**Push-to-connect union tee for 5/32 inch air tube**

**Who needs it and why**
- Machine builders and laboratories split or merge air lines, often in tight places.
- They want to join three equal plastic tubes by hand, and change them later without tools.

**What it must do**
- Join two tubes in line and a third square to them, all open to each other. An empty port need not close.
- Each tube locks and seals when pushed in, and comes out only when the user releases it with the fingers.
- The release resets itself.

**What it must fit**
- Polyurethane, nylon or polyethylene tube, 3.97 ±0.1 mm outside.
- Lines at up to 150 psi (10.3 bar), or under vacuum.
- It hangs on its tubes, or lies flat on a panel under two M3 screws. The hole pattern is free.

**Targets**
- Size: within 40 x 26 x 12 mm.
- Mass: 7 g at most.
- Air passage: at least 2.5 mm across everywhere.
- Pushing a tube in: 25 N at most.
- Releasing: 15 N at most.
- Holding: a 20 N tug on a tube at full pressure.
- Safety: no burst or blown-out parts at three times working pressure.
- Surroundings: 0 to 60 °C, indoors, wiped with water or 70% ethanol.

**Volume and cost**
- 300,000 a year.
- Factory cost of US$0.90 at most, tested and bagged.

**Who makes it**
- We are a mid-sized pneumatics firm with turning, milling, presses, plastic moulding and automatic assembly. Regular suppliers offer forging, die casting, springs, rubber, sintering, extrusion, plating and wire forming.

The designer's answer:

## What the air and the hand do to a port

Air at 10.3 bar pushes on the end of the largest tube with 1.03 MPa x π/4 x 4.07² = 13 N. With the 20 N tug, the grip must hold 33 N; at three times the pressure, the air alone makes 40 N. The air also pushes on the seal around the tube, and whatever closes the socket carries both.

The grip has to close on a 3.87 mm tube and let go of a 4.07 mm one. The three ports do the same work, so I design one and use it three times. That makes 900,000 of each port piece a year, enough to pay for tools that leave no machining.

## Choosing the grip, the seal and the closure

| Question | Option | Verdict |
|---|---|---|
| Grip | Collet wedged in a cone | Works, but at 15° a 33 N pull wedges outward with 33/tan 15° = 123 N on a thin plastic socket |
| | Ring of sharp spring teeth | Chosen: a pull makes it bite deeper, and the load runs along the axis |
| Seal | O-ring | Cheaper, but its solid section drags harder on the tube |
| | Lip packing | Chosen: its groove gives way to the tube, and air spreads it |
| Closing the socket | Guide snapped past a moulded ledge | An 8.32 mm barb through a 7.7 mm ledge stretches it 8%; glass-filled PBT breaks at 2 to 3% |
| | Mouth formed hot behind the guide | Chosen: a full ledge with no stretch |
| Button return | Coil spring | 900,000 more pieces a year |
| | The teeth themselves | Chosen |
| Body | Brass | About 1.5 cm³ of it weighs over 10 g; the limit is 7 g |
| | Glass-filled PBT | Chosen: light, stiff, and takes up little water |

## Stacking a port in 17.5 mm

From the centre of the tee outward:

- The tube stop is at 3 mm, and the seal's pocket runs from 4.5 to 7.2 mm.
- The back ring closes the pocket and carries the grab ring's rim at 9.7 mm.
- The guide runs from 10.05 to 14.85 mm, and the button's face stands at 17.5 mm.

The seal lies deeper than the teeth, so it bears on tube beyond the bite marks. A 30° chamfer leads a slanting tube past the pocket floor.

The screw bosses sit in the two corners beside the branch, 6.25 mm from both axes. Below the run, at the same distance from its axis, they would make the tee 27 mm high against the 26 allowed. They are 10 mm long, flush with the 10 mm sockets, so the tee lies flat. Between screw hole and seal pocket 1.3 mm of wall remains, and 1.1 mm beside the bore for the rings.

## Teeth that bite, a rim that springs

Six teeth lean 60° toward the stop, with their tips on a 3.65 mm circle. The smallest tube opens them by 0.11 mm a side. The flat blank leaves 0.37 mm between tips; eight teeth of the same width would leave 0.08 mm, less than the 0.2 mm strip.

The rim is the teeth's spring. It narrows to 0.38 mm between teeth, and has 0.15 mm of end play in which to twist. Pressure on the seal pushes the back ring outward and takes up this play, so the line must be vented before a release. The strip is extra-hard 301 stainless, which yields at 1275 MPa or more.

The button's nose is a closed ring, so it cannot pinch the tube. After 0.45 mm its hub lands on the guide. I estimate that the tips then stand 4.25 mm across, 0.09 mm a side clear of the largest tube, with about 1150 MPa in the rim. Both need testing, and the rim needs more margin (see the release stroke below). Outward, the button has 0.35 mm of free play, so it never holds the teeth open.

## Squeezing the seal over the whole tube tolerance

The seal is 1.75 mm thick between bead and lip. A 3.97 mm tube leaves it 1.38 mm, a squeeze of 21%; the tube's limits give 18 to 24%. It fills 50 of the gland's 63 mm³, so the rubber has somewhere to go.

## The ledge that holds everything in

The load on the guide is 10.3 bar on the 6.77 mm pocket, 37 N, plus the 20 N tug: 57 N. It bears on a ledge between 8.32 and 7.7 mm across, or 7.8 mm², at 7 MPa. At three times the pressure, without the tug, it is 111 N and 14 MPa.

The body is moulded with a collar at each mouth, up to 10.35 mm across. A hot cone irons it down, and the wall flows into the guide's neck. The collar holds about 16% more stock than the neck takes.

## Making sixteen pieces from six tools

| Piece | Count | Material | Process | What it asks of the shape |
|---|---|---|---|---|
| Body | 1 | PBT-GF30 | Injection moulding, three sliding cores | Bores that only widen outward |
| Seal | 3 | NBR rubber | Compression moulding, cold tumbling | Parting line off both sealing lands |
| Back ring | 3 | Acetal | Injection moulding, straight pull | Cone open to one side; gate on a flat |
| Grab ring | 3 | 301 spring steel | Progressive die | Bend radius of four thicknesses; burr on the biting edge |
| Guide | 3 | Zinc, nickel over copper | Hot-chamber die casting | 2° of draft; two slides for the barb |
| Button | 3 | Acetal | Injection moulding, two slides | Windows that free the snap tongues |

The cost aim settles the guide. Turned brass would do the job, but each piece would need several cuts; zinc comes out of the die in shape. It also stands the heat of the cone, which a plastic guide might not.

The run's passage is 3.3 mm and the branch's 3.0 mm for the mould's sake. The branch core ends on a flat of one run core, 0.6 mm off centre. That flat is about 3.1 mm wide; on a 3.0 mm run core it would be 2.8 mm, too narrow for the branch core.

No piece is a catalogue part. Strip, resin, rubber mouldings, castings and plating come from suppliers.

## Filling the sockets

1. Nest the body by its bosses.
2. Push in a greased seal, then the back ring, cone outward.
3. Drop in the grab ring, teeth inward, and check it by camera.
4. Press in the guide. Its barb, about 0.06 mm tight once plated, holds it for the moment.
5. Iron the collar into its neck. The 9.5 mm flange lets the cone pass to the 9.6 mm mouth.
6. Snap in the button and check that it returns.
7. Repeat for the other ports, test for leaks and bag.

## Check against the brief

| Target | Verdict |
|---|---|
| Three tubes, open to each other | Met; an empty port vents |
| Tube comes out only when released | Missed: a one-sided press, a press on a live line, or a stroke at the long end of its tolerance can bend teeth, which can then let the tube fly off |
| 40 x 26 x 12 mm | Met: 35.7 x 22.9 x 10, buttons fully out |
| 7 g | Met: about 5.5 g |
| Passage 2.5 mm | Met: 3.0 at the narrowest |
| Two M3 screws, flat on a panel | Met: 3.2 mm holes, 12.5 apart |
| Tube 3.87 to 4.07 mm | Button bore 4.2 clears it; grip, seal and release to be tested at both limits, in all three tube plastics |
| Insertion 25 N | To be tested; estimate 13 N, then the hard stop |
| Release 15 N, self-resetting | To be tested once the rim is reshaped; now an estimated 6 N on a vented line, with about 2 N of return |
| 20 N tug at full pressure | Ledge at 7 MPa; bite of the teeth to be tested |
| Three times pressure | To be tested; 40 N on the teeth, 14 MPa on the ledge, and about 10 MPa beside the screw hole (3.1 MPa in a tube 6.7 mm inside and 9.3 mm outside) |
| Vacuum | To be tested; 18% squeeze on the smallest tube, with seal and pocket as drawn, without help from pressure |
| 0 to 60 °C, water and ethanol | Materials chosen for it; the loaded ledge at 60 °C to be tested |
| 300,000 a year | Every piece has a volume process |
| US$0.90 | Not costed: pieces, assembly, test and bag must be priced before release; served by three like ports, the cast guide, no coil springs and no machining |

These weak spots stay open:

- **Release stroke.** It has little margin either way: too short and the teeth drag, too long and the rim yields. Five sizes set it and need inspection: the body's step, the back ring's land, the guide's flange, the button from hub to nose, and the bend of the teeth. The rim yields about 0.05 mm past the stroke, which leaves 0.01 mm for each size, too fine for these processes. So I must add up their tolerances and reshape the rim to open that much further before it yields.
- **Ledge fill.** It cannot be seen from outside, so samples must be sectioned.
- **Use.** The line must be vented before a release, pressing one side of the button can bend teeth, and a marked tube end must be cut off before it is used again. The bag must carry these warnings. On a live line the grab ring sits up to 0.15 mm further out, which adds as much to the stroke and can bend teeth too, so the reshaped rim must also allow for this. Bent teeth can let a tube fly off under pressure. The stem has 0.1 mm a side in the guide, and its nose swings further when it tilts. Against teeth at 60°, 0.1 mm sideways works like 0.1 x tan 60° = 0.17 mm more stroke, but the rim yields after about 0.45 x (1275/1150 - 1) = 0.05 mm more. A closer fit alone would have to hold the nose within 0.03 mm, too fine for moulded acetal in cast zinc. Before production I must therefore work out how much a longer fit helps, at what cost in length or drag, and whether the back ring's cone can come close enough to stop the teeth before they bend for good. The result must be tested with one-sided presses. The model does not have this change yet: it still shows the button with its present fit.

design.py (build123d, millimetres) builds the pieces and their assembly, and ends with product, the parts list, where each made piece names the folder of its shop programs. Its other words: bodies: what moves as one, the first standing still; joins: how the copies of a body hold; joints: a tree, each at 0 in the pose drawn; flexible: thin and springy; stops: copies that meet at the end of a range; order: each copy with the way it comes from, and how far; show: about six seconds of the product at work; stands: false if it is held, hung or bolted down; mounted: what a wall, door or bench holds; set: formed after fitting; bends: pressed aside as the other moves; yearly: how many are made in a year; spec: the ratings, loads, sizes and flows of such a product.

FILE: design.py
"""Push-to-connect union tee for 5/32 inch air tube: a body and three like ports."""
from math import cos, radians, sin, sqrt, tan

from build123d import *


# A port and its pieces are built about z. Sizes that end in _Z count from the centre of the tee.
TUBE_BORE = 4.2  # mate: air tube of 5/32 inch outside diameter, 3.97 +-0.1
DRAFT, DIE_DRAFT = 0.6, 2  # degrees, in plastics and in zinc
LEAD, INSIDE_R = 0.2, 0.2  # lead-ins and inside corners

# Body
SOCKET_D, MOUTH_D, RUN_WAIST_D, BRANCH_WAIST_D = 10, 9.6, 8, 7.8
WAIST_Z, SOCKET_Z, TAPER_Z, MOUTH_Z = 3.4, 4.4, 12.2, 14.2
STEP_R, CROTCH_R = 0.4, 0.35
BOSS_AT, BOSS_D, BOSS_EDGE_R = 6.25, 5.8, 0.2
BOSS_L = SOCKET_D  # flush with the sockets, so that screws clamp the bosses on the wall
HOLE_D = 3.2  # mate: M3 screw, ISO 273 fine clearance
PASSAGE_D, RUN_D = 3, 3.3  # air passages of branch and run
BRANCH_END_Z, RUN_JOIN_Z = 0.6, 2  # where the passages meet
STOP_Z, FUNNEL_L, FUNNEL_ANGLE = 3, 0.5, 30  # tube stop, and the chamfer that leads a slanting tube to it
POCKET_D, POCKET_Z = 6.7, 4.5  # pocket of the seal
SEAT_D, STACK_Z = 8.3, 7.7  # bore for the two rings and the guide, and the step that seats the back ring
COLLAR_D, COLLAR_END_D, COLLAR_RAMP = 10.35, 10.1, 0.4  # moulded stock round each mouth, which the swage drives into the guide's neck

# Seal: a lip packing
SEAL_L, SEAL_OD, SEAL_ID, BAND_FROM, BAND_TO = 2.4, 7.1, 3.6, 1.1, 1.4
HEEL_OD, HEEL_ID, SKIRT_OD, SKIRT_ID = 6.5, 4.8, 6.4, 5.5
LIP_END, LIP_END_ID, LIP_END_OD = 0.5, 4.3, 4.8
GROOVE_ID, GROOVE_OD, GROOVE_DEPTH = 5, 5.4, 0.8

# Back ring
BACK_L, BACK_D, PILOT_L, FOOT_D, SPIGOT_D, SPIGOT_L = 2.5, 8.15, 1, 7.8, 6.6, 0.5
LAND_D, CONE_D, THROAT_D, CONE_FROM, CONE_TO, BORE_L = 7.6, 6.6, 5.1, 0.2, 1.85, 0.25
FLAT_AT = 3.55  # a flat on the foot, in which the gate's stub stands clear of the bore

# Grab ring
RING_D, STRIP, BEND_R = 8.15, 0.2, 0.8  # extra-hard strip, JIS G 4313 SUS301-CSP EH, which yields at 1275 MPa or more
TEETH, TOOTH_ANGLE, GRIP_D, K_FACTOR = 6, 60, 3.65, 0.5
ROOT_R, ROOT_W, TIP_W, CORNER_R = 3.3, 0.6, 0.8, 0.25
RING_PLAY = 0.15  # end play between back ring and guide, in which the rim twists

# Guide
FLANGE_D, FLANGE_T, FLANGE_EDGE_R = 9.5, 0.65, 0.25
GUIDE_BORE, RECESS_D, SHOULDER_Z = 6, 6.65, 12.55
BARB_D, BARB_TIP_D, BARB_LAND = 8.32, 8.1, 0.4  # plated, the land is 0.06 tight in the socket
BARB_Z, NECK_D = 12.9, 7.7  # the socket's mouth is swaged into the neck

# Button
BUTTON_D, BUTTON_T, BUTTON_GAP, CROWN, BUTTON_EDGE_R = 9.3, 1.65, 1, 0.2, 0.25
DIMPLE_D, DIMPLE_AT, DIMPLE_DEPTH, DIMPLE_DRAFT = 1.4, 3.5, 0.35, 10
HUB_D, STROKE = 7, 0.45  # the hub lands on the guide when the teeth stand 4.25 across
FLOAT = 0.35  # the button's free play outward, so that it never holds the teeth open
STEM_D, CATCH_D, CATCH_LAND = 5.8, 6.5, 0.2
WINDOW_ANGLE, WINDOW_Z, TONGUE_W, TONGUE_GAP = 74, 14.8, 1.5, 0.5  # two windows, each with a tongue that carries the catch
NOSE_D, NOSE_R, NOSE_L, SNOUT_D, SNOUT_L, NOSE_RING_L = 4.95, 0.1, 0.85, 5.2, 0.45, 1.5
NOSE_DROP = 0.27  # under the grab ring's rim, where the nose just touches the teeth

PORT_ANGLES = (-90, 0, 90)
PASSAGES = ((RUN_D, -RUN_JOIN_Z), (PASSAGE_D, BRANCH_END_Z), (RUN_D, RUN_JOIN_Z))  # (diameter, z) of each inner end
AXIS_HEIGHT = SOCKET_D / 2
BACK_Z = STACK_Z - SPIGOT_L
RIM_Z = BACK_Z + BACK_L
GUIDE_Z = RIM_Z + STRIP + RING_PLAY
GUIDE_FACE_Z = MOUTH_Z + FLANGE_T
UNDER_Z = GUIDE_FACE_Z + BUTTON_GAP
FACE_Z = UNDER_Z + BUTTON_T
LEAN = radians(TOOTH_ANGLE)
KNEE_R = ROOT_R - (BEND_R + STRIP) * sin(LEAN)
KNEE_Z = RIM_Z + STRIP - (BEND_R + STRIP) * (1 - cos(LEAN))
TOOTH_L = (KNEE_R - GRIP_D / 2) / cos(LEAN)
BEND_L = LEAN * (BEND_R + K_FACTOR * STRIP)
TIP_R = ROOT_R - BEND_L - TOOTH_L  # the hole in the flat ring, whose edge becomes the tips
NOSE_Z = RIM_Z - NOSE_DROP
SILL_Z = NOSE_Z + NOSE_RING_L
TONGUE_Z = SILL_Z + TONGUE_GAP
CATCH_Z = SHOULDER_Z - FLOAT


def taper(length, degrees=DRAFT):
    """What draft adds to a diameter over this length."""
    return 2 * length * tan(radians(degrees))


def half_section(*points):
    """The half section of a round piece, from (diameter, z) points; a third number rounds that corner."""
    with BuildSketch(Plane.XZ) as section:
        Polygon(*[(d / 2, z) for d, z, *_ in points], align=None)
        for d, z, radius in [point for point in points if len(point) == 3]:
            fillet(section.vertices().sort_by_distance((d / 2, z, 0))[0], radius)
    return section.sketch


def socket(waist_d, swaged):
    """The outside of one port."""
    cone = [(SOCKET_D, TAPER_Z), (MOUTH_D, MOUTH_Z)]
    collar = [(SOCKET_D, BARB_Z - COLLAR_RAMP), (COLLAR_D, BARB_Z), (COLLAR_END_D, MOUTH_Z)]
    with BuildPart() as outside:
        revolve(half_section(
            (0, 0), (waist_d, 0), (waist_d, WAIST_Z, STEP_R), (SOCKET_D, SOCKET_Z, STEP_R),
            *(cone if swaged else collar), (0, MOUTH_Z)), Axis.Z)
    return outside.part


def port_bore(passage_d, end_z, swaged):
    """The stepped bore of one port."""
    mouth = [(NECK_D, BARB_Z), (NECK_D, MOUTH_Z)] if swaged else [(SEAT_D + taper(MOUTH_Z - BARB_Z), MOUTH_Z, LEAD)]
    funnel_d = TUBE_BORE + taper(POCKET_Z - FUNNEL_L - STOP_Z)
    with BuildPart() as bore:
        revolve(half_section(
            (0, end_z), (passage_d, end_z), (passage_d + taper(STOP_Z - end_z), STOP_Z),  # air passage
            (TUBE_BORE, STOP_Z), (funnel_d, POCKET_Z - FUNNEL_L), (funnel_d + taper(FUNNEL_L, FUNNEL_ANGLE), POCKET_Z),  # tube bore
            (POCKET_D, POCKET_Z, INSIDE_R), (POCKET_D + taper(STACK_Z - POCKET_Z), STACK_Z, LEAD),  # seal pocket
            (SEAT_D - taper(BARB_Z - STACK_Z), STACK_Z, INSIDE_R), (SEAT_D, BARB_Z),  # ring bore
            *mouth, (SOCKET_D, MOUTH_Z), (SOCKET_D, FACE_Z), (0, FACE_Z)), Axis.Z)  # mouth
    return bore.part


def make_body(swaged=True):
    """Moulded with a collar round each mouth. Once a guide is in, a hot cone irons the collar down,
    and the wall fills the neck behind the barb: a square ledge 0.3 deep."""
    left, branch, right = [Rot(0, angle, 0) for angle in PORT_ANGLES]
    run_socket, branch_socket = socket(RUN_WAIST_D, swaged), socket(BRANCH_WAIST_D, swaged)
    bores = [port * port_bore(*passage, swaged) for port, passage in zip((left, branch, right), PASSAGES)]
    with BuildPart() as boss:
        with BuildSketch(Plane.XZ):
            Circle(BOSS_D / 2)
        extrude(amount=BOSS_L / 2, both=True, taper=DRAFT)
        fillet(boss.faces().filter_by(Axis.Y).edges(), BOSS_EDGE_R)
    with BuildPart() as body:
        with Locations(left, right):
            add(run_socket)
        add(branch_socket)
        crotch = [edge for edge in body.edges() if edge.geom_type not in (GeomType.LINE, GeomType.CIRCLE)]
        fillet(crotch, CROTCH_R)
        with Locations((-BOSS_AT, 0, BOSS_AT), (BOSS_AT, 0, BOSS_AT)):
            add(boss.part)
        with BuildSketch(Plane.XZ):
            with Locations((-BOSS_AT, BOSS_AT), (BOSS_AT, BOSS_AT)):
                Circle(HOLE_D / 2)
        extrude(amount=BOSS_L / 2, both=True, taper=-DRAFT, mode=Mode.SUBTRACT)
        add(bores, mode=Mode.SUBTRACT)
    return body.part


def make_seal():
    """Drawn free. It lies in its pocket with end play and carries nothing but the air. The tube squeezes
    the band between bead and lip by a fifth, and air in the groove spreads both."""
    with BuildPart() as seal:
        revolve(half_section(
            (SKIRT_ID, 0), (SKIRT_OD, 0),  # skirt
            (SEAL_OD, BAND_FROM), (SEAL_OD, BAND_TO),  # bead
            (HEEL_OD, SEAL_L), (HEEL_ID, SEAL_L),  # heel
            (SEAL_ID, BAND_TO), (SEAL_ID, BAND_FROM), (LIP_END_ID, LIP_END), (LIP_END_OD, LIP_END),  # lip
            (GROOVE_ID, GROOVE_DEPTH), (GROOVE_OD, GROOVE_DEPTH)), Axis.Z)  # groove
    return seal.part


def make_back_ring():
    """Its foot sits on the body's step and its pilot centres it in the bore. The spigot closes the seal's pocket,
    the land carries the grab ring's outer edge, and the cone stands clear of the opened teeth."""
    pilot_z = BACK_L - PILOT_L
    with BuildPart() as ring:
        revolve(half_section(
            (TUBE_BORE, 0), (SPIGOT_D - taper(SPIGOT_L), 0, LEAD / 2), (SPIGOT_D, SPIGOT_L, INSIDE_R),  # spigot
            (FOOT_D - taper(pilot_z - SPIGOT_L), SPIGOT_L), (FOOT_D, pilot_z),  # foot
            (BACK_D, pilot_z), (BACK_D - taper(PILOT_L), BACK_L), (LAND_D, BACK_L),  # pilot and land
            (CONE_D, BACK_L - CONE_FROM), (THROAT_D, BACK_L - CONE_TO), (TUBE_BORE, BORE_L)), Axis.Z)  # cone
        with Locations((FLAT_AT, 0, pilot_z)):
            Box(BACK_D, BACK_D, pilot_z, align=(Align.MIN, Align.CENTER, Align.MAX), mode=Mode.SUBTRACT)
    return ring.part


def rim_edge():
    """One tooth's share of the rim's inner edge: the root, a quarter round, and an arch to the next tooth's quarter round."""
    with BuildLine() as edge:
        root = Line((ROOT_R, -ROOT_W / 2), (ROOT_R, ROOT_W / 2))
        corner = JernArc(root @ 1, (1, 0), CORNER_R, 90)
        next_corner = mirror(corner, Plane.XZ.rotated((0, 0, 180 / TEETH)))
        TangentArc(corner @ 1, next_corner.edge() @ 1, tangent=corner % 1)
    return edge.line


def make_grab_ring():
    """Drawn free. The teeth lean toward the tube stop, so that a pull drives their sharp edges into the tube.
    The rim is their spring: it twists as they open, and its arches spread the stress along it."""
    knee = Plane((KNEE_R, 0, KNEE_Z - RIM_Z), x_dir=(-cos(LEAN), 0, -sin(LEAN)), z_dir=(sin(LEAN), 0, -cos(LEAN)))
    tip = TOOTH_L + TIP_R - sqrt(TIP_R**2 - (TIP_W / 2)**2)
    with BuildPart() as tooth:
        with BuildSketch(Plane.YZ.offset(ROOT_R)):
            Rectangle(ROOT_W, STRIP, align=(Align.CENTER, Align.MIN))
        revolve(axis=Axis((ROOT_R, 0, -BEND_R), (0, -1, 0)), revolution_arc=TOOTH_ANGLE)
        with BuildSketch(knee):
            with BuildLine():
                Polyline((tip, -TIP_W / 2), (0, -ROOT_W / 2), (0, ROOT_W / 2), (tip, TIP_W / 2))
                ThreePointArc((tip, TIP_W / 2), (TOOTH_L, 0), (tip, -TIP_W / 2))
            make_face()
        extrude(amount=STRIP)
    edge = rim_edge()
    with BuildPart() as ring:
        with BuildSketch():
            Circle(RING_D / 2)
            with BuildLine():
                add([edge.rotate(Axis.Z, 360 / TEETH * k) for k in range(TEETH)])
            make_face(mode=Mode.SUBTRACT)
        extrude(amount=STRIP)
        with PolarLocations(0, TEETH):
            add(tooth.part)
    return ring.part


def make_guide():
    """Its tapered barb is pressed in lightly, and the swaged mouth then holds it for good.
    Its end takes the pull on the grab ring, and its inner shoulder holds the button."""
    with BuildPart() as guide:
        revolve(half_section(
            (FLANGE_D, MOUTH_Z), (FLANGE_D - taper(FLANGE_T, DIE_DRAFT), GUIDE_FACE_Z, FLANGE_EDGE_R),  # flange
            (GUIDE_BORE + taper(GUIDE_FACE_Z - SHOULDER_Z, DIE_DRAFT), GUIDE_FACE_Z, LEAD / 2), (GUIDE_BORE, SHOULDER_Z),  # bore
            (RECESS_D, SHOULDER_Z), (RECESS_D + taper(SHOULDER_Z - GUIDE_Z, DIE_DRAFT), GUIDE_Z),  # recess
            (BARB_TIP_D, GUIDE_Z, LEAD / 2), (BARB_D, BARB_Z - BARB_LAND), (BARB_D, BARB_Z),  # barb
            (NECK_D, BARB_Z), (NECK_D, MOUTH_Z)), Axis.Z)  # neck
    return guide.part


def make_button():
    """Its nose is a closed ring, which lifts the teeth without closing on the tube.
    Two tongues above the nose let the catch snap through the guide."""
    hub_z, window_half = GUIDE_FACE_Z + STROKE, STEM_D * tan(radians(WINDOW_ANGLE / 2))
    with BuildPart() as tongues:
        revolve(half_section(
            (TUBE_BORE + taper(TONGUE_GAP), TONGUE_Z), (STEM_D, TONGUE_Z), (CATCH_D, CATCH_Z - CATCH_LAND), (CATCH_D, CATCH_Z),
            (STEM_D, CATCH_Z), (STEM_D, WINDOW_Z), (TUBE_BORE + taper(WINDOW_Z - SILL_Z), WINDOW_Z)), Axis.Z)
        with BuildSketch(Plane.YZ) as outline:
            Rectangle(TONGUE_W, 2 * WINDOW_Z)
            with Locations((0, WINDOW_Z)):
                Rectangle(STEM_D, BUTTON_GAP, align=(Align.CENTER, Align.MIN))
            fillet(outline.vertices().sort_by_distance((0, WINDOW_Z, 0))[:2], INSIDE_R)
        extrude(amount=CATCH_D, both=True, mode=Mode.INTERSECT)
    with BuildPart() as button:
        revolve(half_section(
            (NOSE_D, NOSE_Z, NOSE_R), (SNOUT_D, NOSE_Z + SNOUT_L), (STEM_D, NOSE_Z + NOSE_L),  # nose
            (STEM_D, hub_z, INSIDE_R / 2), (HUB_D, hub_z), (HUB_D, UNDER_Z, INSIDE_R),  # stem and hub
            (BUTTON_D, UNDER_Z, BUTTON_EDGE_R), (BUTTON_D - taper(BUTTON_T), FACE_Z - CROWN, BUTTON_EDGE_R),  # flange
            (TUBE_BORE + taper(FACE_Z - SILL_Z), FACE_Z, BUTTON_EDGE_R), (TUBE_BORE, SILL_Z),  # bore
            (TUBE_BORE + taper(NOSE_RING_L), NOSE_Z)), Axis.Z)
        with BuildSketch(Plane.XY.offset(SILL_Z)):
            with PolarLocations(0, 2):
                Polygon((0, 0), (STEM_D, -window_half), (STEM_D, window_half), align=None)
        extrude(amount=WINDOW_Z - SILL_Z, mode=Mode.SUBTRACT)
        add(tongues.part)
        with BuildSketch(Plane.XY.offset(FACE_Z - DIMPLE_DEPTH)):
            with Locations((0, DIMPLE_AT)):
                Circle(DIMPLE_D / 2)
        extrude(amount=DIMPLE_DEPTH, taper=-DIMPLE_DRAFT, mode=Mode.SUBTRACT)
    return button.part


PORTS = [Pos(0, 0, AXIS_HEIGHT) * Rot(0, angle, 0) for angle in PORT_ANGLES]
BUTTON_TURNS = (0, -20, 90)  # the buttons spin freely

if __name__ == "__main__":
    body, seal, back_ring = make_body(), make_seal(), make_back_ring()
    grab_ring, guide, button = make_grab_ring(), make_guide(), make_button()
    assembly = Compound(children=[
        Pos(0, 0, AXIS_HEIGHT) * body,  # Body-1
        *[port * Pos(0, 0, POCKET_Z) * seal for port in PORTS],  # Seal
        *[port * Pos(0, 0, BACK_Z) * back_ring for port in PORTS],  # Back ring
        *[port * Pos(0, 0, RIM_Z) * grab_ring for port in PORTS],  # Grab ring
        *[port * guide for port in PORTS],  # Guide
        *[port * Rot(0, 0, turn) * button for port, turn in zip(PORTS, BUTTON_TURNS)],  # Button
    ])

SIDES = {1: "left", 2: "branch", 3: "right"}
OUTWARD = {1: [-1, 0, 0], 2: [0, 0, 1], 3: [1, 0, 0]}
BAR, INSERTION = 10.3, FACE_Z - STOP_Z
TUBE = "5/32 inch air tube"


def on_port(n, z, aside=0):
    return list((PORTS[n - 1] * Pos(0, aside, z)).position)


tube_act = {"mate": TUBE, "hold": "Body-1", "at": on_port(3, FACE_Z)}
button_act = {"joint": "right release", "grip": "Button-3", "hold": "Body-1", "at": on_port(3, FACE_Z - CROWN / 2, -DIMPLE_AT),
              "by": ["Grab ring-3"], "source": "worked"}

product = {
    "name": "Push-to-connect union tee, 5/32 inch tube",
    "yearly": 300000,
    "pieces": {
        "Body": {"folder": "body", "material": "PBT-GF30", "finish": "#343438 plastic", "set": True},
        "Seal": {"folder": "seal", "material": "rubber NBR", "finish": "black rubber"},
        "Back ring": {"folder": "back_ring", "material": "acetal (POM)", "finish": "white plastic"},
        "Grab ring": {"folder": "grab_ring", "material": "stainless spring steel 301", "finish": "stainless steel", "flexible": True},
        "Guide": {"folder": "guide", "material": "zinc", "finish": "nickel"},
        "Button": {"folder": "button", "material": "acetal (POM)", "finish": "#8b8d8c plastic"},
    },
    "bodies": {"tee": ["Body-1"], **{f"{side} button": [f"Button-{n}"] for n, side in SIDES.items()}},
    # Each mouth is swaged hot all round. A button's tongues snap through its guide, and it then slides between its stops
    "joins": [join for n in SIDES for join in (["Body-1", f"Guide-{n}", "stake"], [f"Button-{n}", f"Guide-{n}", "snap"])],
    # A button also spins all round, which does no work; only its slide is listed
    "joints": [{"name": f"{side} release", "type": "slide", "on": "tee", "moves": f"{side} button",
                "at": on_port(n, FACE_Z), "axis": [-v for v in OUTWARD[n]], "range": [-FLOAT, STROKE]} for n, side in SIDES.items()],
    "stops": [{"joint": f"{side} release", "at": end, "between": [f"Button-{n}", f"Guide-{n}"]}
              for n, side in SIDES.items() for end in (-FLOAT, STROKE)],
    "bends": [[f"Grab ring-{n}", f"Button-{n}"] for n in SIDES],
    # Each seal is greased before it goes in, and each mouth is swaged between its guide and its button
    "order": [{"put": ["Body-1"]}] + [{"put": [f"{piece}-{n}"], "from": OUTWARD[n], "travel": MOUTH_Z}
                                      for n in SIDES for piece in ("Seal", "Back ring", "Grab ring", "Guide", "Button")],
    "show": [{"move": {f"{side} release": to}, "seconds": 0.7} for side in SIDES.values() for to in (-FLOAT, STROKE, 0)],
    "stands": False,
    "mounted": ["Body-1"],  # on the user's two M3 screws, or else it only hangs on its tubes
    "spec": {
        "size": [2 * FACE_Z, SOCKET_D, FACE_Z + AXIS_HEIGHT], "grams": 5,
        "bar": BAR, "range_c": [0, 60], "celsius": [0, 60],
        "mates": [[f"Button-{n}", "tube 5/32"] for n in SIDES],
        "wetted": ["Body-1", *[f"Seal-{n}" for n in SIDES]], "meets": ["air", "water", "ethanol"],
        # There is no valve: air goes any way between the ports, which are tight only with tubes in them
        "flows": [{"of": "air", "bar": BAR, "in": on_port(1, STOP_Z + 1), "out": on_port(n, STOP_Z + 1), "bore": PASSAGE_D} for n in (2, 3)],
        # Loads and acts stand on the right port for all three, and the user's tube is left out
        "loads": [{"in": "Body-1", "bar": BAR},
                  {"on": "Grab ring-3", "newtons": 33, "way": OUTWARD[3]},  # a tug of 20 N, and the air's thrust on the tube
                  {"on": "Guide-3", "newtons": 57, "way": OUTWARD[3]}],  # the same, and the air's thrust on the seal
        "acts": [
            {"act": "push tube in", **tube_act, "from": 0, "to": INSERTION, "by": ["Grab ring-3", "Seal-3", "grease"], "source": "worked",
             "curve": [[0, 0], [8.9, 0], [9.3, 3], [9.5, 1.5], [11.1, 1.5], [11.6, 13], [12.1, 7], [INSERTION - 0.1, 7], [INSERTION, 20]]},
            {"act": "tug tube to check it", **tube_act, "from": 0, "to": 0.4, "by": ["Grab ring-3", "Seal-3", "bite of the teeth"],
             "curve": [[0, 0], [0.1, 5], [0.25, 9], [0.4, 20]], "source": "makers' guide: it must stay at 15 to 20 N"},
            {"act": "press release button", **button_act, "from": 0, "to": STROKE,
             "curve": [[0, 0], [0.1, 2.4], [0.2, 4.2], [0.3, 5.1], [STROKE, 6]]},
            {"act": "pull tube out, button held", **tube_act, "from": 0, "to": INSERTION, "by": ["Seal-3", "grease"], "source": "worked",
             "curve": [[0, 0], [0.2, 8], [0.5, 5], [2.6, 5], [3.2, 0], [INSERTION, 0]]},
            {"act": "let release button go", **button_act, "from": STROKE, "to": 0,
             "curve": [[STROKE, -2.2], [0.2, -2.2], [0.1, -1.5], [0, 0]]},
        ],
    },
}
